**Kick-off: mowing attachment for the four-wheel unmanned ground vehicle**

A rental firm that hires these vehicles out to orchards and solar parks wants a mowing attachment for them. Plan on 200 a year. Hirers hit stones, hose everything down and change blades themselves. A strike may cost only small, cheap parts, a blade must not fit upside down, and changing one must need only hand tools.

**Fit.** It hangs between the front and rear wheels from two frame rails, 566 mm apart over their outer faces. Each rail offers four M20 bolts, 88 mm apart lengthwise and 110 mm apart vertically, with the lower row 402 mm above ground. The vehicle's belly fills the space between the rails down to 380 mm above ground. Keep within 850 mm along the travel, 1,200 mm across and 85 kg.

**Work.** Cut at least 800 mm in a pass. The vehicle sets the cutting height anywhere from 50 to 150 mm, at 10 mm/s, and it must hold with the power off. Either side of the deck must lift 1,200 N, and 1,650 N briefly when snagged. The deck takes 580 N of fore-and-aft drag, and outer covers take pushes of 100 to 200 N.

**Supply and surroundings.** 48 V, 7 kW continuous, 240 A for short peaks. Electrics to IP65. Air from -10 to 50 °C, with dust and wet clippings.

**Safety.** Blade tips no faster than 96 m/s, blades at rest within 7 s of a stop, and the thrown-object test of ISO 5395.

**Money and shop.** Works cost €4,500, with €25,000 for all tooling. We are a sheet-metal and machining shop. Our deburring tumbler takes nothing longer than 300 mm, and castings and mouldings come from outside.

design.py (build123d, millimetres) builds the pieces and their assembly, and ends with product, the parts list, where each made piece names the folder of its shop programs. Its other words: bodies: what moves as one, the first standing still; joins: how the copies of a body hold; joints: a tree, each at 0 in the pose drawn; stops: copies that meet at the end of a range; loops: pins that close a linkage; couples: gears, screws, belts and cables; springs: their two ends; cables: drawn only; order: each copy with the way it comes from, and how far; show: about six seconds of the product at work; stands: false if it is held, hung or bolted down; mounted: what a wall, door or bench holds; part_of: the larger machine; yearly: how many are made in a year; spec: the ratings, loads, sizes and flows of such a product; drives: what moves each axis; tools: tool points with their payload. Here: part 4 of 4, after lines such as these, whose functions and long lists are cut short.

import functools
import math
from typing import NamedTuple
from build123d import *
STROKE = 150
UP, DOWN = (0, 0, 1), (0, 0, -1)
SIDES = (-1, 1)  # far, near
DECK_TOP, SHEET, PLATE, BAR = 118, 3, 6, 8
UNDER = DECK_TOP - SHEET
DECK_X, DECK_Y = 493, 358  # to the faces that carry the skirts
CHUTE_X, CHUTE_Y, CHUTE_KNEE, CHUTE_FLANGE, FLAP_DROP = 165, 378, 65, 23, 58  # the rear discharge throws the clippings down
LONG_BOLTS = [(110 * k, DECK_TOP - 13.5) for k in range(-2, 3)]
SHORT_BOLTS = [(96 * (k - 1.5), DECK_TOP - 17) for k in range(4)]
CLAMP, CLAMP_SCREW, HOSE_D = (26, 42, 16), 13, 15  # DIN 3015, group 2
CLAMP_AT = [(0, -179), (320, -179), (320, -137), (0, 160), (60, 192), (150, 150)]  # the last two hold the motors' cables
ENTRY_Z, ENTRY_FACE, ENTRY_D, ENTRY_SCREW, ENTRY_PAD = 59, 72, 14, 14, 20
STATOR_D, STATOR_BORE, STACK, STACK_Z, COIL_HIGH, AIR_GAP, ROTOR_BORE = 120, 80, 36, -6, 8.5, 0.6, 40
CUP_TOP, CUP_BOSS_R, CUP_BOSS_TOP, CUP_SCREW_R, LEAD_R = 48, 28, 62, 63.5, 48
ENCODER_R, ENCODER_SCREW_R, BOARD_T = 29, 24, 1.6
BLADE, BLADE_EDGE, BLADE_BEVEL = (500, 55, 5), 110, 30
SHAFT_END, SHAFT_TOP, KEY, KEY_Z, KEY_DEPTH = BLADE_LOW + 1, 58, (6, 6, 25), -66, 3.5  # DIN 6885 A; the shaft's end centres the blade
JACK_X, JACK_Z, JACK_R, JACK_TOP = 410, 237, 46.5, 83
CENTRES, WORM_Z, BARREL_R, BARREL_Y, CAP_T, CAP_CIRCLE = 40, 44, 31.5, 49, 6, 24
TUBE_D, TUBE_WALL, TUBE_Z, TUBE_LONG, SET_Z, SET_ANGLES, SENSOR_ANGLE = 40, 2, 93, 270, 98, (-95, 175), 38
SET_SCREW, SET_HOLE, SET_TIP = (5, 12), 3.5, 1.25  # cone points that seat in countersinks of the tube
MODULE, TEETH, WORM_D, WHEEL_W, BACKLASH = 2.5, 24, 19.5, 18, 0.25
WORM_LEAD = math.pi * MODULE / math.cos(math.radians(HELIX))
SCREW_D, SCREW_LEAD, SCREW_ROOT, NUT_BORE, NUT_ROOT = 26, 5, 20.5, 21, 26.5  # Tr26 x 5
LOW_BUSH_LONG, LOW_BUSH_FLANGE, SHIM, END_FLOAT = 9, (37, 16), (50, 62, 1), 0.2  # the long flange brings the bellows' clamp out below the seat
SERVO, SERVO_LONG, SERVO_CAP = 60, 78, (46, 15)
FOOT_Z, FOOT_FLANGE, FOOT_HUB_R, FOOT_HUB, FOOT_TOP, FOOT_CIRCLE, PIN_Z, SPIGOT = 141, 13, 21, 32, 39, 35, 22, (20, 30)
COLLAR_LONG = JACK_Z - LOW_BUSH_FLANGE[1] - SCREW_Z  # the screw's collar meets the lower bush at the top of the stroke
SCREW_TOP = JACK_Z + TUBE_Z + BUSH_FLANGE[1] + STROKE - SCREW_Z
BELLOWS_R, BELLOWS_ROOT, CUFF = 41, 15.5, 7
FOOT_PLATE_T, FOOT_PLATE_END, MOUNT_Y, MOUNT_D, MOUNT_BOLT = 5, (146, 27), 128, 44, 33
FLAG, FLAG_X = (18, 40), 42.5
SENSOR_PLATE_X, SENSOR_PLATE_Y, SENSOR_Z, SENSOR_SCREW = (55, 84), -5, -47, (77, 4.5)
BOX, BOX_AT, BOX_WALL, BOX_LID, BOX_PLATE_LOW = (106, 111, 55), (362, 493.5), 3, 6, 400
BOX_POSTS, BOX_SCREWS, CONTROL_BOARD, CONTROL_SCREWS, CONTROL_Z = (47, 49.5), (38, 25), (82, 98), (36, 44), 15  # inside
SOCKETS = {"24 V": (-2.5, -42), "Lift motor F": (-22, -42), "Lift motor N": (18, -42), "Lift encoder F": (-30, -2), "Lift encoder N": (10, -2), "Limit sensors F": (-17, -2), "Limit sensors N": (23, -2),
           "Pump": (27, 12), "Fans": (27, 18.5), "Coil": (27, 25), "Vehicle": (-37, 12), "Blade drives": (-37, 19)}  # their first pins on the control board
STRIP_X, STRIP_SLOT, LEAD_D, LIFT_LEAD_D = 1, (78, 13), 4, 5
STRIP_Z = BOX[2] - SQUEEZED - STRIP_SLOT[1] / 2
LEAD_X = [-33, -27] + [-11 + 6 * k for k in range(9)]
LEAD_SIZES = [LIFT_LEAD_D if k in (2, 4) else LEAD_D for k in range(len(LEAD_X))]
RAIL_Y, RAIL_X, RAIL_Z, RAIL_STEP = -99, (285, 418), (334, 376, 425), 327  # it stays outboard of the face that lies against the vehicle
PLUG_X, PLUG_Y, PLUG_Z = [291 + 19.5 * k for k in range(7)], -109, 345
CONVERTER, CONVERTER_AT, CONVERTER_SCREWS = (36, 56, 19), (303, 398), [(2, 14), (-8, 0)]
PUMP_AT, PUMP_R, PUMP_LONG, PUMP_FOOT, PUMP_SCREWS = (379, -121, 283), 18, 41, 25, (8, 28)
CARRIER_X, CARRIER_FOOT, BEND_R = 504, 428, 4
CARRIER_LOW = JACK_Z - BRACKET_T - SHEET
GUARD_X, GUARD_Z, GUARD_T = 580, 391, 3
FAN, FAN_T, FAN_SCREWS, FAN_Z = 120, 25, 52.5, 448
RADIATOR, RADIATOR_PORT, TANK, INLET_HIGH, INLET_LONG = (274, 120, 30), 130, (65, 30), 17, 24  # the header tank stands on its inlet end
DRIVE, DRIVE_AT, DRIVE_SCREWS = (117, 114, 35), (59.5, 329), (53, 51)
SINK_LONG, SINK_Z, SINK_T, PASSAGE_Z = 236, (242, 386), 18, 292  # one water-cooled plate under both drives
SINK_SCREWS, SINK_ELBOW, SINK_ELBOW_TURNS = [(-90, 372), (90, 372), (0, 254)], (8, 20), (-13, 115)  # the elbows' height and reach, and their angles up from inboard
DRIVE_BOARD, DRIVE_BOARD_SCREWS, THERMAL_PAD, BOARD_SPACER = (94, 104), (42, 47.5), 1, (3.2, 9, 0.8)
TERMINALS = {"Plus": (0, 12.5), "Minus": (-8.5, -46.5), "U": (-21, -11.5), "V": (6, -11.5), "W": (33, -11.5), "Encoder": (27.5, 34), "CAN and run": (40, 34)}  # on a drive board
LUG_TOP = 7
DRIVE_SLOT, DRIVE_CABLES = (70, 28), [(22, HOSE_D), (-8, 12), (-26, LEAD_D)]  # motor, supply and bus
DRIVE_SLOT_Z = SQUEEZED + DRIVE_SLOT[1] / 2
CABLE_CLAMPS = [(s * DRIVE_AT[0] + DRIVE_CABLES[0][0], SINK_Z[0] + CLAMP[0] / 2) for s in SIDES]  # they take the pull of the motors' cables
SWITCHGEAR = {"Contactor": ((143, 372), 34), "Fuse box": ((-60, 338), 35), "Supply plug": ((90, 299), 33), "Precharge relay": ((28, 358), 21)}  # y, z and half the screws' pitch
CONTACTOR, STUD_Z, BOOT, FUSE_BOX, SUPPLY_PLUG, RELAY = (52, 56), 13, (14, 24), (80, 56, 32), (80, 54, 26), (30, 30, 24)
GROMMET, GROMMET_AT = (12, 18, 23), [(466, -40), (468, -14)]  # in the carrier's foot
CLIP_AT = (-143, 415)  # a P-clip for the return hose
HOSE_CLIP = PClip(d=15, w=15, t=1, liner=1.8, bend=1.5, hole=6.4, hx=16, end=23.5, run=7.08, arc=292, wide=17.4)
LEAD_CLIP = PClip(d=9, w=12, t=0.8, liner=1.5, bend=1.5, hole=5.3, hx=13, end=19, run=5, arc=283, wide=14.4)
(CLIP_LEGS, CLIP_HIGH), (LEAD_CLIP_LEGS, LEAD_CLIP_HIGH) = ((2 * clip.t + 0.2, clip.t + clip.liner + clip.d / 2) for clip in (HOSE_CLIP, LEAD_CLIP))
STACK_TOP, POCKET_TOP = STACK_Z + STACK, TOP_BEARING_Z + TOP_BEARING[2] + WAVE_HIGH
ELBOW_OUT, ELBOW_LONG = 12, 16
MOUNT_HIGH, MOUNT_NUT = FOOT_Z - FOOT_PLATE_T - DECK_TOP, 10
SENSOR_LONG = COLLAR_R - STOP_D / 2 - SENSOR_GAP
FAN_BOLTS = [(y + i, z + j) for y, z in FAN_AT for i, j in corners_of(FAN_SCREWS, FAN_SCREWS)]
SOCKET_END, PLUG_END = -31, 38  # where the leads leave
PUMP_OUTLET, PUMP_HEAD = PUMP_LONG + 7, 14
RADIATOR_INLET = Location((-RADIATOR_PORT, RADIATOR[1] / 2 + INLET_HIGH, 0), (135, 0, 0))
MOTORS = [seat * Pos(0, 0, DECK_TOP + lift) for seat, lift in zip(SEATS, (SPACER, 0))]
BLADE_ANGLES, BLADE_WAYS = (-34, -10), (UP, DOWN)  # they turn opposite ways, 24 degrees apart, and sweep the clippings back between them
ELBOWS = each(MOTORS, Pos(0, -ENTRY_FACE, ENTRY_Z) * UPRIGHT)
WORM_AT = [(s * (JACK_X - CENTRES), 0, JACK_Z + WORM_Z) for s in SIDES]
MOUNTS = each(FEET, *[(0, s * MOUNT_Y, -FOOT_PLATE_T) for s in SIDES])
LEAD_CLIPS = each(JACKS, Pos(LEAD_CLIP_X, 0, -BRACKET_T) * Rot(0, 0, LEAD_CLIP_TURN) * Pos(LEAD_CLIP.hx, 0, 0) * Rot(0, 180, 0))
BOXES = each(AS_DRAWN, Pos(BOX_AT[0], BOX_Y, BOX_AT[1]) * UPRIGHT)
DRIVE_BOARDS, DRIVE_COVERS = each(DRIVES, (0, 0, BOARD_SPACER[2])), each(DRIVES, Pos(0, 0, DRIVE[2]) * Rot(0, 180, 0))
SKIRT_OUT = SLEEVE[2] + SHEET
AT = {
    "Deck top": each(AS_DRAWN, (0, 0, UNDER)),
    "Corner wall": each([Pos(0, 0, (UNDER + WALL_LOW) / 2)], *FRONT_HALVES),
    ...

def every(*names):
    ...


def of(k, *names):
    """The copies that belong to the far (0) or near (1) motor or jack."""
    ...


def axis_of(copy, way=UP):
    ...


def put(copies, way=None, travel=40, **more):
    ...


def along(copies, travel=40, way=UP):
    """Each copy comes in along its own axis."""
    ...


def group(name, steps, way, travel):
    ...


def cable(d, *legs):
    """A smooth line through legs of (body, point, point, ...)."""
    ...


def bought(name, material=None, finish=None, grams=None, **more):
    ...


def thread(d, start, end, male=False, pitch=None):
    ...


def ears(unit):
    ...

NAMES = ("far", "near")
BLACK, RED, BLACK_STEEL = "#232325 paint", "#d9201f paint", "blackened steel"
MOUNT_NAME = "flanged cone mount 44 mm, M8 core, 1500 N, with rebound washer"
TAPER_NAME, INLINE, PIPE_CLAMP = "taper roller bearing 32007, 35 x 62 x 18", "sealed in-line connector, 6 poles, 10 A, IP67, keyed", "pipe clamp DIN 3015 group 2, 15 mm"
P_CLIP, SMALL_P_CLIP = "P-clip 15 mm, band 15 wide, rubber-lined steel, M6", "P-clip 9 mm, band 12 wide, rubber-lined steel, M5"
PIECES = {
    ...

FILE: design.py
    "Rubber mount": bought(MOUNT_NAME, "rubber bonded to steel", "black rubber", 85, threads=[thread(6, (0, s * MOUNT_BOLT, 0), (0, s * MOUNT_BOLT, -MOUNT_NUT)) for s in SIDES]),
    "Mount core": bought(MOUNT_NAME, "steel", BLACK_STEEL, 50, threads=[thread(8, (0, 0, -MOUNT_HIGH), (0, 0, 6))]),
    "Top sensor": bought("inductive proximity sensor 44 x 15 x 8, range 4 mm, 24 V, IP67", "zinc", BLACK, 25, threads=[thread(3, (SENSOR_SCREW[0], SENSOR_Z + s * SENSOR_SCREW[1], -4), (SENSOR_SCREW[0], SENSOR_Z + s * SENSOR_SCREW[1], 4)) for s in SIDES]),
    "Bottom sensor": bought("inductive proximity sensor M5x0.5 x 18 with lock nut, range 1.5 mm, 24 V, IP67", "stainless steel", BLACK_STEEL, 2, threads=[thread(5, (0, 0, 0), (0, 0, -SENSOR_LONG), True, 0.5)]),
    "Box entry": bought("cable entry strip, 9 x 4 and 2 x 5 mm, IP65", "TPE", "black rubber", 9),
    "Drive entry": bought("slit cable entry strip, 15, 12 and 4 mm, IP65", "TPE", "black rubber", 16),
    "In-line socket": bought(INLINE, "PA6-GF30", "black plastic", 7),
    "In-line plug": bought(INLINE, "PA6-GF30", "black plastic", 5),
    "Converter": bought("potted quarter-brick DC converter 48 V to 24 V, 20 A, IP67", "aluminium", BLACK, 95, threads=[thread(4, (*p, 0), (*p, -8)) for p in CONVERTER_SCREWS]),
    "Pump": bought("brushless coolant pump 24 V 15 W, 8 l/min, 8 mm tails", "PPS-GF40", "black plastic", 160, threads=[thread(4, (x, 0, -PUMP_FOOT), (x, 0, 7 - PUMP_FOOT)) for x in PUMP_SCREWS]),
    "Radiator": bought("aluminium radiator 240, 274 x 120 x 30, with 50 ml header tank and 1 bar pressure cap, 8 mm tails", "aluminium", BLACK, 570, threads=[thread(4, (y, z - FAN_Z, 0), (y, z - FAN_Z, 9)) for y, z in FAN_BOLTS]),
    "Fan": bought("axial fan 120 x 120 x 25, 24 V 4 W, 135 m3/h, IP68", "PBT-GF30", "black plastic", 170),
    "Contactor": bought("sealed DC contactor 250 A, coil 24 V 4 W, with auxiliary contact and terminal boots", "PA6-GF30", "black plastic", 380, threads=ears("Contactor")),
    "Fuse box": bought("sealed fuse box with two MIDI fuses 100 A, one of 15 A and a minus stud, 58 V, 200 A", "PA6-GF30", "black plastic", 170),
    "Supply plug": bought("sealed two-pole battery plug 80 x 54 x 26, 200 A on 35 mm2, keyed, IP67, panel mount", "PC", "black plastic", 150),
    "Precharge relay": bought("sealed precharge relay with 47 ohm 25 W resistor, 58 V, coil 24 V", "PA6-GF30", "black plastic", 45),
    "Sink elbow": bought("elbow hose barb fitting M12x1.5, hose 8 mm, nylon", "PA6-GF30", "black plastic", 4, threads=[thread(12, (0, 0, 0), (0, 0, -8), True, 1.5)]),
    "Lower cable clamp": bought(PIPE_CLAMP, "PP", "black plastic", 11),
    "Upper cable clamp": bought(PIPE_CLAMP, "PP", "black plastic", 11),
    "Grommet": bought("push-in rubber grommet for an 18 mm hole, 18 x 12, 3 mm panel", "rubber EPDM", "black rubber", 2),
    "P-clip band": bought(P_CLIP, "zinc steel", "zinc steel", 11.2),
    "P-clip liner": bought(P_CLIP, "rubber", "black rubber", 2.1, flexible=True),
    "Lead clip band": bought(SMALL_P_CLIP, "zinc steel", BLACK, 5.2),
    "Lead clip liner": bought(SMALL_P_CLIP, "rubber", "black rubber", 1, flexible=True),
    "Tube set screw": bought("set screw ISO 4027 M5x12, cone point", "steel", BLACK_STEEL, 1.3, threads=[thread(5, (0, 0, 0), (0, 0, 2 - SET_SCREW[1]), True)]),
    "Foot pin": bought("slotted spring pin ISO 8752 8 x 40, heavy duty, 42.76 kN", "spring steel", BLACK_STEEL, 8.9),
    "Cup screw seal": bought("sealing ring DIN 7603 A 4 x 8 x 1", "aluminium", "aluminium", 0.1),
    "Board spacer": bought("nylon washer 3.2 x 9 x 0.8", "PA6", "white plastic", 0.05),
    "Guard nut": bought("CLINCH M6"),
    "Long strip washer": bought("ISO7089 M8"),
    "Long strip bolt": bought("ISO4017 M8x16"),
    "Short strip washer": bought("ISO7089 M6"),
    "Short strip bolt": bought("ISO4017 M6x16"),
    "Clamp screw": bought("ISO4762 M6x35", finish=BLACK_STEEL),
    "Clamp nut": bought("ISO7040 M6"),
    "Long flange screw": bought("ISO10642 M6x30", finish=BLACK_STEEL),
    "Flange screw": bought("ISO10642 M6x16", finish=BLACK_STEEL),
    "Long boss bolt": bought("ISO4017 M6x40"),
    "Boss bolt": bought("ISO4017 M6x25"),
    "Cup screw": bought("ISO4762 M4x16"),
    "Encoder screw": bought("ISO7380 M3x8"),
    "Lid screw": bought("ISO4762 M4x10"),
    "Elbow screw": bought("ISO4762 M4x8"),
    "Drive pin": bought("ISO2338 3x14"),
    "Blade bolt": bought("ISO4017 M10x30"),
    "Sensor screw": bought("ISO7380 M3x10", finish=BLACK_STEEL),
    "Jack bolt": bought("ISO4017 M8x16", finish=BLACK_STEEL),
    "Carrier bolt": bought("ISO4017 M8x20", finish=BLACK_STEEL),
    "Cap bolt": bought("ISO4017 M6x16"),
    "Bell screw": bought("ISO4762 M6x18"),
    "Lift motor screw": bought("ISO4762 M5x16", finish=BLACK_STEEL),
    "Cover screw": bought("ISO10642 M4x16", finish=BLACK_STEEL),
    "Stop bolt": bought("ISO4017 M8x16"),
    "Foot bolt": bought("ISO4017 M8x16", finish=BLACK_STEEL),
    "Mount washer": bought("ISO7089 M6"),
    "Mount bolt": bought("ISO4017 M6x16"),
    "Hanger bolt": bought("ISO4017 M8x25"),
    "Tower screw": bought("ISO10642 M6x12", finish=BLACK_STEEL),
    "Head screw": bought("ISO10642 M6x16", finish=BLACK_STEEL),
    "Head nut": bought("ISO7040 M6", finish=BLACK_STEEL),
    "Box screw": bought("TAPPING 3.5x13", finish=BLACK_STEEL),
    "Control board screw": bought("TAPPING 2.9x9.5"),
    "Box lid screw": bought("TAPPING 3.5x16", finish=BLACK_STEEL),
    "Converter screw": bought("ISO7380 M4x10", finish=BLACK_STEEL),
    "Pump screw": bought("ISO7380 M4x8", finish=BLACK_STEEL),
    "Guard screw": bought("ISO7380 M6x10", finish=BLACK_STEEL),
    "Fan screw": bought("ISO7380 M4x35", finish=BLACK_STEEL),
    "Drive board screw": bought("ISO7380 M3x6"),
    "Drive screw": bought("ISO4762 M4x45", finish=BLACK_STEEL),
    "Switchgear screw": bought("ISO10642 M4x8"),
    "Unit screw": bought("ISO4762 M4x16"),
    "Sink screw": bought("ISO7380 M5x12"),
    "Cable clamp screw": bought("ISO4762 M6x35", finish=BLACK_STEEL),
    "Clip screw": bought("ISO7380 M6x16", finish=BLACK_STEEL),
    "Clip nut": bought("ISO7040 M6"),
    "Seat clip screw": bought("ISO7380 M5x8"),
    "Clamp pin": bought("ISO2338 3x10"),
    "Hub set screw": bought("ISO4026 M5x6"),
    "Wrap screw": bought("ISO7380 M4x8"),
    "Rear flap bolt": bought("ISO4017 M6x20"),
    "Rear flap nut": bought("ISO7040 M6"),
    "Grease nipple": bought("grease nipple M6, DIN 71412 C, 90 degrees", "zinc steel", "zinc steel", 8.3, threads=[thread(6, (0, 0, -5.5), (0, 0, 0), True)]),
}
for name, entry in PIECES.items():
    if "bought" not in entry:
        entry["folder"] = name.lower().replace(" ", "_")

SPINNING = ("Motor shaft", "Rotor", "Lower bearing inner ring", "Upper bearing inner ring", "Magnet holder", "Encoder magnet", "Clamp pin", "Hub key", "Blade hub", "Hub set screw", "Drive pin",
            "Wrap cup", "Wrap screw", "Blade", "Blade clamp", "Blade washer", "Blade bolt")
RAM = ("Lift screw", "Stop washer", "Stop bolt", "Jack foot", "Foot pin", "Flag", "Foot plate", "Foot bolt", "Rubber mount", "Mount washer", "Mount bolt")
ON_DECK = [name for name in list(AT)[:list(AT).index("Chassis plate")] if name not in SPINNING] + ["Mount core", "Hanger bolt"]
BODIES = {"frame": every("Chassis plate"), "deck": every(*ON_DECK) + of(0, *RAM), "near ram": of(1, *RAM)}
for k, side in enumerate(NAMES):
    BODIES[f"{side} blade"] = of(k, *SPINNING)
    BODIES[f"{side} wheel"] = of(k, "Worm wheel", "Wheel bearing cone")
    BODIES[f"{side} worm"] = of(k, "Worm", "Worm bearing inner ring", "Coupling", "Lift motor shaft")


def pairs(kind, first, *others):
    """Joins each side's copy of the first piece to that side's copies of the others."""
    return [[a, b, kind] for k in (0, 1) for a in of(k, first) for b in of(k, *others)]


WALLS, BANDS = every("Corner wall", "Rear wall"), every("Wear band", "Wear band mirrored", "Rear band")
JOINS = (
    [["Deck top-1", c, "weld"] for c in WALLS + every("Baffle", "Long bar", "Short bar", "Motor doubler", "Mount doubler", "Corner pad", "Deflector")]  # MIG, stitched
    + [[wall, band, "weld"] for wall, band in zip(WALLS, BANDS)] + pairs("weld", "Short bar", "End wall")
    + [[f"End wall-{k + 1}", wall, "weld"] for k in (0, 1) for wall in (every("Corner wall")[1 - k], every("Rear wall")[1 - k])]
    + [[cheek, c, "weld"] for cheek, wall, band in zip(every("Chute cheek"), every("Rear wall")[::-1], every("Rear band")[::-1]) for c in ("Deflector-1", wall, band, "Chute bar-1")]
    + pairs("weld", "Jack seat", "Chassis plate", "Gusset", "Sensor plate") + pairs("weld", "Chassis plate", "Gusset") + [["Jack seat-2", "Pump shelf-1", "weld"]]
    + pairs("weld", "Screw tube", "Tube cap") + pairs("weld", "Jack foot", "Flag")
    + [[stay, c, "weld"] for stay in every("Stay") for c in ("Tower foot-1", "Tower head-1")] + [["Stay-1", "Box plate-1", "weld"], ["Box plate-1", "Plug rail-1", "weld"]]
    + pairs("press", "Motor housing", "Lower bearing outer ring", "Shaft seal") + pairs("glue", "Stator cup", "Stator")
    + pairs("press", "Motor shaft", "Rotor", "Lower bearing inner ring", "Upper bearing inner ring", "Clamp pin") + pairs("glue", "Magnet holder", "Motor shaft", "Encoder magnet") + pairs("press", "Blade hub", "Drive pin")
    + pairs("press", "Jack housing", "Lower bush") + pairs("press", "Jack cover", "Upper bush") + [[*of(k, "Jack housing"), of(k, "Wheel bearing cup")[0], "press"] for k in (0, 1)]
    + pairs("press", "Worm wheel", "Wheel bearing cone") + pairs("press", "Worm", "Worm bearing inner ring") + pairs("clamp", "Coupling", "Worm", "Lift motor shaft")
    + pairs("press", "Foot pin", "Jack foot", "Lift screw") + pairs("clamp", "Bellows", "Lower bush")
    + [["Carrier-1", c, "press"] for c in every("Guard nut")]  # clinched
    + [["Flap skirt-1", c, "press"] for c in every("Skirt sleeve")[:len(LONG_BOLTS)]] + [[every("End skirt", "Rear flap")[k // len(SHORT_BOLTS)], c, "press"] for k, c in enumerate(every("Skirt sleeve")[len(LONG_BOLTS):])]
    + [["Plug rail-1", c, "snap"] for c in every("In-line socket")]
    + [["Control box-1", "Box entry-1", "glue"]] + [["Carrier-1", c, "snap"] for c in every("Grommet")]
)

X, Y = (1, 0, 0), (0, 1, 0)
INWARD, FRONT = (-1, 0, 0), (0, -1, 0)


def motor_steps(k):
    c = lambda *names: of(k, *names)
    rotor = put(c("Motor shaft")) + put(c("Clamp pin"), DOWN, 15) + put(c("Rotor"), UP, 70) + put(c("Upper bearing outer ring", "Upper bearing inner ring"), UP) + put(c("Magnet holder"), UP) + put(c("Encoder magnet"), UP)
    cup = put(c("Stator cup")) + put(c("Stator", "Windings"), DOWN, 70) + put(c("Jacket ring"), DOWN, 30) + put(c("Upper jacket ring"), UP, 30)
    return (put(c("Motor housing")) + put(c("Lower bearing outer ring", "Lower bearing inner ring"), UP, 130) + put(c("Circlip"), UP, 120) + put(c("Shaft seal"), DOWN, 20)
            + group(f"{NAMES[k]} rotor", rotor, UP, 170) + put(c("Wave washer"), UP) + group(f"{NAMES[k]} stator", cup, UP, 100) + along(c("Cup screw seal")) + along(c("Cup screw"))
            + put(c("Encoder board"), UP) + along(c("Encoder screw")) + along(c("Cable elbow")) + along(c("Elbow screw")) + along(c("Breather"))
            + put(c("Lid ring"), UP, 20) + put(c("Motor lid"), UP, 20) + along(c("Lid screw")))


def blade_steps(k):
    c = lambda *names: of(k, *names)
    key_way = [[v * (KEY_DEPTH + 0.1) for v in axis_of(c("Hub key")[0], X)], [0, 0, -45]]  # up along the shaft, then into its seat
    screw_way = [[30 * v for v in axis_of(c("Hub set screw")[0])], [0, 0, -100]]  # up past the hub's flange, then inward
    return (put(c("Hub key"), path=key_way) + group(f"{NAMES[k]} hub", put(c("Blade hub")) + put(c("Drive pin"), DOWN, 20), DOWN, 90) + put(c("Hub set screw"), path=screw_way)
            + put(c("Wrap cup"), DOWN, 80) + along(c("Wrap screw")) + put(c("Blade"), DOWN) + put(c("Blade clamp"), DOWN) + put(c("Blade washer"), DOWN) + along(c("Blade bolt"), 60))


def jack_steps(k):
    c, side = lambda *names: of(k, *names), NAMES[k]
    cups, cones, balls = c("Wheel bearing cup"), c("Wheel bearing cone"), list(zip(c("Worm bearing outer ring"), c("Worm bearing inner ring")))
    wheel = put(c("Worm wheel")) + put(cones[:1], DOWN) + put(cones[1:], UP)  # the cones are pressed on at the bench
    return (put(c("Jack housing")) + along(c("Grease nipple"), 15) + put(c("Lower bush"), DOWN) + put(cups[:1], UP, 90) + group(f"{side} wheel set", wheel, UP, 90)
            + put(c("Worm"), Y, 100, lead=WORM_LEAD, at=WORM_AT[k]) + put(list(balls[0]), FRONT, 45) + put(list(balls[1]), Y, 45)
            + put(c("Worm cap"), FRONT) + along(c("Cap bolt")) + put(c("Coupling"), Y) + put(c("Motor bell"), Y, 60) + along(c("Bell screw"), 70)
            + put(c("Lift motor", "Lift motor shaft"), Y) + along(c("Lift motor screw"), 90) + put(cups[1:], UP) + put(c("Bearing shim"), UP)
            + group(f"{side} cover", put(c("Jack cover")) + put(c("Upper bush"), UP), UP, 40) + along(c("Cover screw"))
            + put(c("Lift screw"), DOWN, SCREW_TOP - COLLAR_LONG + 5, lead=SCREW_LEAD, at=(SIDES[k] * JACK_X, 0, JACK_Z)) + put(c("Stop washer"), UP) + along(c("Stop bolt"))
            + group(f"{side} tube", put(c("Screw tube")) + put(c("Tube cap"), UP), UP, 180) + along(c("Tube set screw", "Bottom sensor")))


SINK_STEPS = (  # the boards are wired with their terminals open to outboard, and the covers go on last
    put(["Heat sink-1"]) + along(every("Sink elbow"), 15) + put(every("Thermal pad"), X) + put(every("Board spacer"), X) + put(every("Drive board"), X) + along(every("Drive board screw")) + put(every("Lower cable clamp"), X))
CARRIER_STEPS = (
    put(["Carrier-1"]) + along(every("Guard nut")) + put(every("Grommet"), UP, 15) + group("drives", SINK_STEPS, X, 40) + along(every("Sink screw"))
    + put(every(*SWITCHGEAR), INWARD) + along(every("Switchgear screw", "Unit screw")) + put(["P-clip band-1", "P-clip liner-1"], INWARD) + along(every("Clip screw")) + along(every("Clip nut"), 20)
    + put(every("Fan"), X) + put(["Radiator-1"], X) + along(every("Fan screw"), 50))
TOWER_STEPS = (
    put(["Tower foot-1"]) + put(every("Stay"), X) + put(["Tower head-1"], UP) + put(["Box plate-1"], FRONT) + put(["Plug rail-1"], FRONT)
    + put(["Converter-1"], INWARD, 50) + along(every("Converter screw")) + put(every("In-line socket"), FRONT) + put(every("In-line plug"), UP, 10)
    + group("box", put(["Control box-1"]) + put(["Box entry-1"], FRONT), FRONT, 60) + along(every("Box screw"), 70) + put(["Control board-1"], FRONT, 60) + along(every("Control board screw"), 60)
    + put(["Box gasket-1"], FRONT) + put(["Box lid-1"], FRONT) + along(every("Box lid screw")))


def lift_steps(k):
    c, side = lambda *names: of(k, *names), NAMES[k]
    steps = put(c("Jack seat")) + along(c("Chassis plate")) + put(c("Gusset"), UP, 150) + put(c("Sensor plate"), DOWN) + (put(["Pump shelf-1"], FRONT) if k else [])
    steps += put(c("Top sensor"), Y) + along(c("Sensor screw")) + group(f"{side} jack", jack_steps(k), UP, 260) + along(every("Jack bolt")[4:] if k else every("Jack bolt")[:4])
    if k:
        steps += (put(["Pump-1"], FRONT, 60) + along(every("Pump screw")) + group("tower", TOWER_STEPS, UP, 300) + along(every("Tower screw"))
                  + group("carrier", CARRIER_STEPS, X, 120) + along(every("Carrier bolt")) + along(every("Head screw")) + along(every("Head nut"), 15))
    hanger = put(c("Foot plate")) + put(c("Rubber mount", "Mount core"), DOWN) + along(c("Mount washer")) + along(c("Mount bolt"))
    return (steps + put(c("Bellows"), DOWN, 100) + group(f"{side} foot", put(c("Jack foot")) + put(c("Flag"), UP), DOWN, 60) + along(c("Foot pin"), 60, DOWN)
            + group(f"{side} hanger", hanger, DOWN, 40) + along(c("Foot bolt")))


ORDER = (
    put(["Deck top-1"]) + put(every("Motor doubler", "Mount doubler"), DOWN) + put(WALLS, DOWN, 100) + put(every("Baffle", "Long bar", "Short bar"), DOWN, 120) + put(every("End wall"), DOWN, 80)
    + put(["Deflector-1"], DOWN, 120) + put(every("Chute cheek"), DOWN, 120) + put(["Chute bar-1"], DOWN) + put(BANDS, DOWN, 50) + put(every("Corner pad"), UP)
    + put(["Spacer ring-1"], UP) + group("far motor", motor_steps(0), UP, 110) + group("near motor", motor_steps(1), UP, 110)
    + along(every("Long flange screw", "Flange screw"), 90) + along(every("Long boss bolt", "Boss bolt"), 120) + along(every("Hose tail"), 15)
    + group("far lift", lift_steps(0), UP, 100) + group("near lift", lift_steps(1), UP, 100) + along(every("Hanger bolt"), 120)
    + put(every("Lower clamp half"), UP) + put(every("Upper clamp half"), UP) + along(every("Clamp screw"), 60) + along(every("Clamp nut"), 120)
    + [step for k in (0, 1) for step in put(of(k, "Lead clip band", "Lead clip liner"), DOWN, 15)] + along(every("Seat clip screw"))
    + along(every("Flap skirt", "End skirt", "Rear flap")) + along(every("Skirt sleeve")) + along(every("Long strip", "Short strip")) + along(every("Long strip washer", "Short strip washer")) + along(every("Long strip bolt", "Short strip bolt", "Rear flap bolt"))
    + along(every("Rear flap nut"), 20) + put(every("Drive gasket"), X) + put(every("Drive entry"), X) + put(every("Upper cable clamp"), X) + along(every("Cable clamp screw"), 50)
    + put(every("Drive cover"), X, 50) + along(every("Drive screw"), 60) + put(["Guard-1"], X, 90) + along(every("Guard screw"), 90) + blade_steps(0) + blade_steps(1)
)

def on(place, *point):
    """A point of a placed piece."""
    return tuple((place * Pos(*point)).position)


def tail(k, port):
    """The end of a hose that is pushed over a motor's tail."""
    return [on(AT["Hose tail"][2 * k + port], 0, 0, z) for z in (21, 20, 6)]


LEAD_SOCKETS = ("24 V", "24 V", "Lift motor F", "Limit sensors F", "Lift motor N", "Limit sensors N", "Vehicle", "Coil", "Pump", "Fans", "Blade drives")


def from_box(k, socket=None, pin=2):
    """From a socket of the control board out through the entry strip."""
    (x, y), top = SOCKETS[socket or LEAD_SOCKETS[k]], CONTROL_Z + BOARD_T + 9
    if y > -30:
        way = [(0, y, top), (0.125, y - 5.5, top + 7), (0.5, y - 22, STRIP_Z - 4.5 * (k % 3))]
    else:  # the leads of the lowest sockets loop back
        way = [(0, y, top), (0.15, y + 13, top), (0.45, y + 24, top + 9), (0.8, y + 15, STRIP_Z - 1)]
    inside = [(x + pin + share * (LEAD_X[k] - x - pin), *p) for share, *p in way]
    return [on(BOXES[0], *p) for p in inside + [(LEAD_X[k], y - BOX[1] / 2, STRIP_Z) for y in (13, 5, -9)]]


def in_drive(board, entry, terminal, d, *over):
    """One core of a cable, from its entry to its terminal."""
    start, end = (DRIVE_CABLES[entry][0], 5 - DRIVE[1] / 2, DRIVE_SLOT_Z - BOARD_SPACER[2]), (*TERMINALS[terminal], BOARD_T + (LUG_TOP + d / 2 if d > 3 else 5))
    return cable(d, ("frame", *[on(board, *p) for p in (start, *over, end)]))


def to_plug(lead, plug, socket=None, d=None):
    """A lead from the control box that sweeps sideways and drops into its plug."""
    (x0, y, z0), x1, z1 = from_box(lead)[-1], PLUG_X[plug], PLUG_Z + PLUG_END
    sweep = [((x0 + x1) / 2, (y + PLUG_Y) / 2 - 2 * (plug < 4), z0 - 14 - 3.5 * min(plug, 3))]
    return cable(d or LEAD_SIZES[lead], ("frame", *from_box(lead, socket), *sweep, (x1, PLUG_Y, z1 + 5), (x1, PLUG_Y, z1)))


def from_socket(k):
    return [(PLUG_X[k], PLUG_Y, PLUG_Z + SOCKET_END + z) for z in (1, 0)]


def into_drive(k, entry):
    return [on(AT["Drive entry"][k], -DRIVE_CABLES[entry][0], 0, z) for z in (4, -5)]


def to_lift_motor(k):
    return [on(AT["Lift motor"][k], 0, SERVO / 2 + y, SERVO_LONG - 22) for y in (7, 6)]


def to_sensor(k):
    return [on(AT["Bottom sensor"][k], 0, 0, z) for z in (6, 5)]


def from_elbow(k):
    return [on(ELBOWS[k], -x, 0, ELBOW_OUT) for x in (ELBOW_LONG, ELBOW_LONG + 8)]


def at_sink(k):
    return [on(AT["Sink elbow"][k], SINK_ELBOW[1] - x, 0, SINK_ELBOW[0]) for x in (0, 1, 12)]


def in_clip(k, lead):
    """One of the three leads that cross the vehicle, where the clip under a seat grips it."""
    x, z = BUNDLE[lead]
    return [on(LEAD_CLIPS[k], SIDES[k] * x, -SIDES[k] * s * LEAD_CLIP.wide / 2, LEAD_CLIP_HIGH + z) for s in SIDES]


def across(y, z):
    """The straight run from the near jack to the far one."""
    return [(x, y, CROSS_Z + z) for x in (205, 190, -230, -245)]


HOSE_Z, POWER_D, SUPPLY_D = DECK_TOP + CLAMP[2], DRIVE_CABLES[0][1], DRIVE_CABLES[1][1]
CROSS_Z = JACK_Z - 14
BUNDLE = [(-2.2, 0), (1.8, 2), (1.8, -2)]  # the far motor's lead and the two far sensors', about a clip's axis
CLAMPED = [[(x + s * CLAMP[0] / 2, y, HOSE_Z) for s in SIDES] for x, y in CLAMP_AT]
PUMP_IN = [on(AT["Pump"][0], PUMP_LONG + PUMP_HEAD + x, 0, 0) for x in (18, 17, 2)]
PUMP_OUT = [on(AT["Pump"][0], PUMP_OUTLET, 0, -PUMP_R - z) for z in (2, 17, 18)]
RADIATOR_IN = [on(AT["Radiator"][0] * RADIATOR_INLET, 0, 0, INLET_LONG - z) for z in (0, 1, 12)]
RADIATOR_OUT = [on(AT["Radiator"][0], RADIATOR_PORT, -RADIATOR[1] / 2 - z, RADIATOR[2] / 2) for z in (2, 13, 14)]
CLIPPED = [(CARRIER_X - SHEET - CLIP_HIGH, CLIP_AT[0], CLIP_AT[1] + s * HOSE_CLIP.wide / 2) for s in SIDES]
CABLES_CLAMPED = [[(CARRIER_X + SINK_T + CLAMP[2], y, z - CLAMP[0] / 2)] for y, z in CABLE_CLAMPS]

# The two hoses and the two motor cables that go down to the deck hang in loops which leave 10 mm or more of slack at the end of the stroke
# With the deck up, the hoses swing out of their straight runs for that length, and the pump's bends to three diameters
HOSES = [  # glycol at 1 bar, in push-on hose 8 x 15 that holds on its barbs: pump, far motor, near motor, radiator, heat sink, pump
    cable(HOSE_D, ("frame", *PUMP_OUT, (429, -128, 222), (438, -151, 202), (450, -179, 199), (452, -204, 204)),
          ("deck", (445, -232, 200), (426, -252, 182), (406, -252, 162), (389, -234, 142), (379, -212, 135), (360, -189, 134), *CLAMPED[1][::-1], *CLAMPED[0][::-1], (-62, -168, 137), (-106, -124, 157), *tail(0, 0))),
    cable(HOSE_D, ("deck", *tail(0, 1)[::-1], (-268, 128, 156), (-229, 156, 145), (-175, 160, 151), (-95, 160, 139), *CLAMPED[3], (70, 152, 139), (112, 116, 149), *tail(1, 1))),
    cable(HOSE_D, ("deck", *tail(1, 0)[::-1], (280, -123, 141), *CLAMPED[2], (372, -130, 150), (396, -118, 181)),
          ("frame", (420, -99, 214), (462, -84, 228), (499, -88, 231), (527, -117, 235), (528, -157, 255), (509, -175, 284), (487, -168, 324), (485, -152, 359), *CLIPPED, (490, -139, 453), (495, -133, 483), *RADIATOR_IN)),
    cable(HOSE_D, ("frame", *RADIATOR_OUT, (537, 128, 341), *at_sink(1))),
    cable(HOSE_D, ("frame", *at_sink(0)[::-1], (472, -123, 284), *PUMP_IN)),
]
MOTOR_CABLES = [  # three phases of 10 mm2 and a screened encoder and thermistor lead; clamped on the deck, and on the heat sink just under the drive
    cable(POWER_D, ("deck", *from_elbow(0), (-273, -58, 190), (-291, -24, 182), (-286, 22, 178), (-258, 70, 187), (-237, 132, 174), (-205, 186, 150), (-140, 192, 137), (-70, 192, 128), (0, 192, 131), *CLAMPED[4],
                    (125, 190, 129), (177, 191, 128), (227, 203, 128), (276, 220, 128), (327, 229, 128), (376, 230, 146), (420, 216, 167)),
          ("frame", (458, 173, 188), (487, 131, 183), (522, 94, 200), *CABLES_CLAMPED[1], *into_drive(1, 0))),
    cable(POWER_D, ("deck", *from_elbow(1), (119, -63, 166), (100, -64, 144), (76, -59, 128), (55, -30, 126), (72, 40, 126), (86, 100, 126), (106, 138, 128), *CLAMPED[5],
                    (216, 158, 132), (267, 173, 132), (320, 180, 137), (370, 168, 147), (412, 137, 159), (444, 95, 161)),
          ("frame", (471, 49, 158), (498, 3, 162), (526, -31, 191), *CABLES_CLAMPED[0], *into_drive(0, 0))),
    *[cable(5, ("deck", on(m, x, -LEAD_R + 2, STACK_TOP + COIL_HIGH), on(m, x, -LEAD_R + 2, CUP_TOP + 2), on(m, x / 4, -ENTRY_FACE + 12, ENTRY_Z), on(m, x / 4, -ENTRY_FACE + 4, ENTRY_Z))) for m in MOTORS for x in (-14, 0, 14)],
    *[cable(2, ("deck", on(m, 17.5, -LEAD_R + 5, STACK_TOP + COIL_HIGH), on(m, 17.5, -LEAD_R + 5, CUP_TOP + 3), on(m, 26, -24, CUP_BOSS_TOP + 5), on(m, 19, 0, CUP_BOSS_TOP + BOARD_T + 4))) for m in MOTORS],  # thermistor
    *[cable(3, ("deck", on(m, 0, -18, CUP_BOSS_TOP + BOARD_T), on(m, 0, -34, CUP_BOSS_TOP + 5), on(m, 0, -ENTRY_FACE + 14, ENTRY_Z + 4), on(m, 0, -ENTRY_FACE + 4, ENTRY_Z + 4))) for m in MOTORS],
]


def at_unit(unit, y, z, high, way):
    """Where a cable leaves a unit of the switchgear: from its middle, above the carrier, and in which direction."""
    (y0, z0), _ = SWITCHGEAR[unit]
    end = Vector(CARRIER_X - SHEET - high, y0 + y, z0 + z)
    return [tuple(end), tuple(end + Vector(way))]


at_plug = lambda z, high: at_unit("Supply plug", -SUPPLY_PLUG[0] / 2, z, high, FRONT)
at_stud = lambda s: at_unit("Contactor", -BOOT[1], s * STUD_Z, CONTACTOR[1] + BOOT[0] / 2, FRONT)
at_fuses = lambda z, high: at_unit("Fuse box", FUSE_BOX[0] / 2, z, high, Y)[::-1]
at_converter = lambda z: [(CONVERTER_AT[0] + CONVERTER[0] / 2 + x, RAIL_Y + CONVERTER[2] / 2, CONVERTER_AT[1] + z) for x in (1, 0)]
in_grommet = lambda k: [(*GROMMET_AT[k], CARRIER_LOW + z) for z in (5, -1)]
SUPPLY_CABLES = [  # plus and minus of 35 mm2 to the fuse box, then two cores of 10 mm2 to each drive
    cable(SUPPLY_D, ("frame", *at_plug(-11, 13), (484, 21, 296), (473, 6, 314), (455, 10, 342), (444, 31, 358), (439, 59, 362), (438, 88, 360), *at_stud(-1)[::-1])),
    cable(SUPPLY_D, ("frame", *at_stud(1), (444, 82, 385), (459, 48, 380), (469, 16, 362), *at_fuses(18, 22))),
    cable(SUPPLY_D, ("frame", *at_plug(11, 13), (488, 15, 315), *at_fuses(-18, 13))),  # minus
    cable(SUPPLY_D, ("frame", *at_unit("Fuse box", 4, -FUSE_BOX[1] / 2, 21, DOWN), (476, -52, 284), (470, -44, 260), *in_grommet(0), (471, -42, 202), (487, -49, 183), (513, -60, 179), (531, -67, 190), (542, -71, 213), (542, -70, 239), *into_drive(0, 1))),
    cable(SUPPLY_D, ("frame", *at_unit("Fuse box", 28, -FUSE_BOX[1] / 2, 21, DOWN), (477, -27, 284), (471, -19, 260), *in_grommet(1), (473, -10, 201), (486, 2, 184), (504, 19, 180), (522, 36, 192), (532, 46, 213), (537, 51, 238), *into_drive(1, 1))),
    cable(LEAD_D, ("frame", *at_plug(0, 4), (497, 15, 316), *at_fuses(-4, 4))),  # 2.5 mm2 to the 15 A fuse
    cable(LEAD_D, ("frame", *at_unit("Precharge relay", -RELAY[0] / 2, -8, 10, FRONT), *at_fuses(8, 10))),  # precharge: from the 15 A fuse to the drives' side of the contactor
    cable(6, ("frame", *at_unit("Fuse box", -20, 12, FUSE_BOX[2], INWARD), (417, -82, 357), (367, -85, 368), *at_converter(-23))),  # 2 x 1.5 mm2 from the 15 A fuse
]
DRIVE_CORES = [in_drive(board, *core) for board in DRIVE_BOARDS for core in (
    (0, "U", 5, (15, -37, 16), (-7, -21, 15)), (0, "V", 5, (18, -33, 15)), (0, "W", 5, (25, -33, 15)), (0, "Encoder", 3, (22, -24, 21), (24, 14, 25), (27, 32, 21)),
    (1, "Plus", 5, (-7, -26, 21), (-3, -3, 18)), (1, "Minus", 5), (2, "CAN and run", 3, (-25, -24, 22), (-6, 14, 26), (22, 32, 23), (37, 35, 15)))]
LEADS = [
    to_plug(2, 0, "Lift encoder F", 3), to_plug(4, 2, "Lift encoder N", 3),  # in one sheath with the motor's two cores of 0.75 mm2
    *[to_plug(lead, plug) for lead, plug in ((2, 0), (3, 1), (4, 2), (5, 3), (8, 5), (9, 6))],
    cable(LEAD_D, ("frame", *from_box(0, pin=0), (335, -97, 405), *at_converter(-6))),  # 24 V in, two single cores of 2.5 mm2: minus
    cable(LEAD_D, ("frame", *from_box(1, pin=5), (341, -97, 410), (338, -91, 391), *at_converter(-15))),  # and plus
    cable(LEAD_D, ("frame", *from_box(6), (374, -96, 402), (372, -81, 378), (368, -79, 347), (359, -69, 322), (359, -80, 295), *from_socket(4)[::-1])),  # the vehicle's bus and stop loop
    cable(LEAD_D, ("frame", *from_box(7), (393, -97, 397), (416, -88, 370), (434, -68, 354), (453, -45, 368), (464, -18, 390), (475, 13, 396), *at_unit("Precharge relay", 8, RELAY[1] / 2, 17, UP)[::-1])),  # both coils and the auxiliary contact
    cable(LEAD_D, ("frame", *at_unit("Precharge relay", RELAY[0] / 2, 7, 12, Y), *at_unit("Contactor", -CONTACTOR[0] / 2, 0, 12, FRONT)[::-1])),  # and on to the contactor
    cable(LEAD_D, ("frame", *from_box(10), (413, -104, 388), (431, -105, 349), (448, -104, 309), (466, -102, 269), (484, -104, 222), (525, -89, 216), *into_drive(0, 2))),
    cable(LEAD_D, ("frame", *into_drive(0, 2)[::-1], (551, -75, 240), (554, -44, 228), (548, -11, 228), (542, 19, 240), *into_drive(1, 2))),
    cable(LIFT_LEAD_D, ("frame", *from_socket(0), (290, -117, 301), (289, -134, 286), (289, -126, 267), (290, -102, 248), (290, -78, 226), (303, -48, 224), (311, -28, 225), *in_clip(1, 0), (280, 0, 223), *across(-4, 0),
                        (-280, -3, 223), *in_clip(0, 0), (-340, 50, 217), (-355, 86, 214), (-365, 123, 218), *to_lift_motor(0))),

    cable(LEAD_D, ("frame", *from_socket(1), (304, -108, 282), (302, -99, 246), (304, -78, 223), (313, -46, 222), (316, -27, 223), *in_clip(1, 1), (280, 5, 221), *across(2, -1),
                   (-280, 2, 221), *in_clip(0, 1), (-309, 29, 219), (-300, 37, 207), (-291, 26, 196), (-298, 8, 191), on(AT["Top sensor"][0], FLAG_X + 49, SENSOR_Z, 0))),
    cable(LEAD_D, ("frame", *from_socket(1), (310, -103, 271), (307, -95, 245), (308, -78, 226), (314, -46, 226), (316, -27, 227), *in_clip(1, 2), (280, 7, 225), *across(6, -2),
                   (-280, 4, 225), *in_clip(0, 2), (-317, 35, 225), (-323, 71, 221), (-323, 95, 243), (-326, 88, 281), (-337, 71, 312), (-357, 46, 330), *to_sensor(0))),
    cable(LIFT_LEAD_D, ("frame", *from_socket(2), (321, -106, 272), (314, -88, 233), (317, -48, 215), (321, -5, 212), (327, 38, 215), (340, 79, 215), (358, 119, 218), *to_lift_motor(1))),
    cable(LEAD_D, ("frame", *from_socket(3), (340, -116, 280), (312, -116, 250), (298, -92, 228), (294, -30, 206), (303, 0, 192), on(AT["Top sensor"][1], FLAG_X + 49, SENSOR_Z, 0))),
    cable(LEAD_D, ("frame", *from_socket(3), (348, -89, 293), (350, -61, 306), (362, -40, 325), *to_sensor(1))),
    cable(LEAD_D, ("frame", *from_socket(5), (387, -105, 298), (382, -97, 285), (374, -90, 274), (359, -89, 267), (348, -99, 268), (350, -113, 274), (364, -120, 281), PUMP_AT)),
    cable(LEAD_D, ("frame", *from_socket(6), (422, -94, 293), (449, -96, 301), (468, -119, 307), (487, -133, 306), (506, -141, 310), (516, -141, 338), (515, -138, 390), (516, -139, 426), (CARRIER_X + 12, 0.5 - FAN, FAN_Z))),  # fans
    cable(LEAD_D, ("frame", *[(CARRIER_X + 12, y, FAN_Z + FAN / 2 + z) for y, z in ((-FAN / 2, -0.5), (-40, 5), (40, 5), (FAN / 2, -0.5))])),
]

# 48 V from the vehicle's batteries, 144 A rated and 170 A at most: supply plug (200 A), contactor (250 A) in the plus, a 100 A fuse to each drive board. A 15 A fuse ahead of the contactor feeds the converter and the precharge relay.
# The relay fills the drives' 4.3 mF through 47 ohm in a second; the contactor closes when both drives report their link up, and its auxiliary contact tells the control board of a weld.
# 24 V, 20 A from the converter to the control board: 8.1 A for each lift, at which its bridge limits, and 1.7 A for the rest, which goes out through resettable fuses. 12 V for the gates, 5 V and 3.3 V are made on the boards.
# Each blade motor, its encoder board and its thermistor: its drive board, by one motor cable. The blades turn opposite ways and pass with 11 mm of air between them, and their drives also keep them out of step.
# Far lift motor and encoder: bridge 1 of the control board, plug 1; both far sensors: plug 2. Near lift motor and encoder: bridge 2, plug 3; both near sensors: plug 4.
# The sensors switch about 3 mm before the end stops, and the encoders count the rest. Pump: plug 6. Fans: plug 7. Drive boards: one lead with a moulded branch, for CAN, RUN and the 24 V of their logic and gates.
# The vehicle's CAN bus and its stop button's loop: socket 5. Opening the loop drops the contactor and the relay, shuts the lift bridges and the drives' high sides off in hardware, and the drives, still fed with 24 V, brake the blades by shorting their phases.
CABLES = HOSES + MOTOR_CABLES + SUPPLY_CABLES + DRIVE_CORES + LEADS

LIFT_FORCE, LIFT_SPEED, BLADE_TORQUE, BLADE_RPM = (1200, 1650), 10, (9.5, 11), 3000
product = {
    "name": "R150 mower module",
    "yearly": 200,
    "part_of": "XAG R150 unmanned ground vehicle",
    "stands": False,
    "mounted": every("Chassis plate"),
    "pieces": PIECES,
    "bodies": BODIES,
    "joins": JOINS,  # every screw without a lock nut is set with thread locker, which also seals the through threads; the screw tubes are bedded in sealant
    "joints": [
        {"name": "far lift", "type": "slide", "on": "frame", "moves": "deck", "at": (-JACK_X, 0, JACK_Z), "axis": UP, "range": [-STROKE, 0]},
        {"name": "near lift", "type": "slide", "on": "frame", "moves": "near ram", "at": (JACK_X, 0, JACK_Z), "axis": UP, "range": [-STROKE, 0]},
        *[{"name": f"{side} blade", "type": "hinge", "on": "deck", "moves": f"{side} blade", "at": list(m.position), "axis": way} for side, m, way in zip(NAMES, MOTORS, BLADE_WAYS)],
        *[{"name": f"{side} wheel", "type": "hinge", "on": "frame", "moves": f"{side} wheel", "at": (s * JACK_X, 0, JACK_Z + WORM_Z), "axis": UP} for side, s in zip(NAMES, SIDES)],
        *[{"name": f"{side} worm", "type": "hinge", "on": "frame", "moves": f"{side} worm", "at": p, "axis": Y} for side, p in zip(NAMES, WORM_AT)],
    ],
    "loops": [{"between": ["near ram", "deck"], "at": list(MOUNTS[2].position), "axis": UP}],
    "stops": [{"joint": f"{side} lift", "at": at, "between": of(k, *pair)} for k, side in enumerate(NAMES) for at, pair in ((0, ("Lift screw", "Lower bush")), (-STROKE, ("Stop washer", "Upper bush")))],
    # The motor turns the worm, the worm the wheel, and the wheel's thread moves the screw. The same ratios are listed from the screw back
    "couples": [c for k, side in enumerate(NAMES) for c in (
        {"follows": f"{side} wheel", "drive": f"{side} lift", "ratio": -360 / SCREW_LEAD, "between": of(k, "Worm wheel", "Lift screw")},
        {"follows": f"{side} worm", "drive": f"{side} wheel", "ratio": SIDES[k] * TEETH, "between": of(k, "Worm", "Worm wheel")})],
    "springs": [{"copy": f"Bellows-{k + 1}", "from": ["frame", (s * JACK_X, 0, JACK_Z - LOW_BUSH_FLANGE[1] + CUFF)], "to": [("deck", "near ram")[k], (s * JACK_X, 0, FOOT_Z + FOOT_HUB)]} for k, s in enumerate(SIDES)],
    # A lift, greased: 0.4 N m x 24 x 2 pi / 5 mm x 13% = 1570 N at 6.5 A, and 1950 N at its bridge's limit of 8.1 A, less 270 N in the bushes at full drag; 2900 rpm / 24 x 5 mm = 10 mm/s. A blade: 3 kW at 3000 rpm and 69 A, and 11 N m at 80 A.
    "drives": [d for k, side in enumerate(NAMES) for d in (
        {"joint": f"{side} lift", "by": of(k, "Lift motor", "Lift motor shaft"), "rated": LIFT_FORCE[0], "peak": LIFT_FORCE[1], "speed": LIFT_SPEED},
        {"joint": f"{side} blade", "by": of(k, "Stator", "Rotor"), "rated": BLADE_TORQUE[0], "peak": BLADE_TORQUE[1], "speed": BLADE_RPM * 6})],
    "tools": [{"on": blade, "at": on(place, 0, BLADE[0] / 2, 0), "payload_kg": 0} for blade, place in zip(every("Blade"), AT["Blade"])],
    "cables": CABLES,
    "order": ORDER,
    "show": [{"move": {"far blade": 360, "near blade": 360}, "seconds": 1, "steady": True},
             {"move": {"far lift": -STROKE, "far blade": 1440, "near blade": 1440}, "seconds": 2, "steady": True},
             {"move": {"far blade": 2160, "near blade": 2160}, "seconds": 1, "steady": True},
             {"move": {"far lift": 0, "far blade": 3240, "near blade": 3240}, "seconds": 2, "steady": True}],
    "spec": {"grams": 71000,
             "loads": [*[{"on": plate, "newtons": LIFT_FORCE[1], "way": DOWN} for plate in every("Foot plate")],  # a snagged deck
                       {"on": "Deck top-1", "newtons": 2 * 290, "way": Y, "at": (0, -DECK_Y, UNDER)},  # each screw's rated side load
                       *[{"on": "Guard-1", "newtons": 200, "way": way, "at": (GUARD_X, 0, GUARD_Z)} for way in (INWARD, Y)],  # a hand, or a branch
                       {"on": "Tube cap-1", "newtons": 150, "way": Y}, {"on": "Box lid-1", "newtons": 100, "way": Y}],
             "flows": [{"of": "glycol", "bar": 1, "in": on(inlet, 0, 0, 19), "out": on(outlet, 0, 0, 19), "bore": 5} for inlet, outlet in (AT["Hose tail"][:2], AT["Hose tail"][2:])]
             + [{"of": "glycol", "bar": 1, **{end: on(elbow, SINK_ELBOW[1] - 2, 0, SINK_ELBOW[0]) for end, elbow in zip(("out", "in"), AT["Sink elbow"])}, "bore": 5}],
             "volts": 48, "watts": 7000, "ip": 65, "size": [GUARD_X + DECK_X + SKIRT_OUT + 6, DECK_Y + CHUTE_Y + 2 * SKIRT_OUT + 13, JACK_Z + TUBE_Z + TUBE_LONG + SHEET]},
}
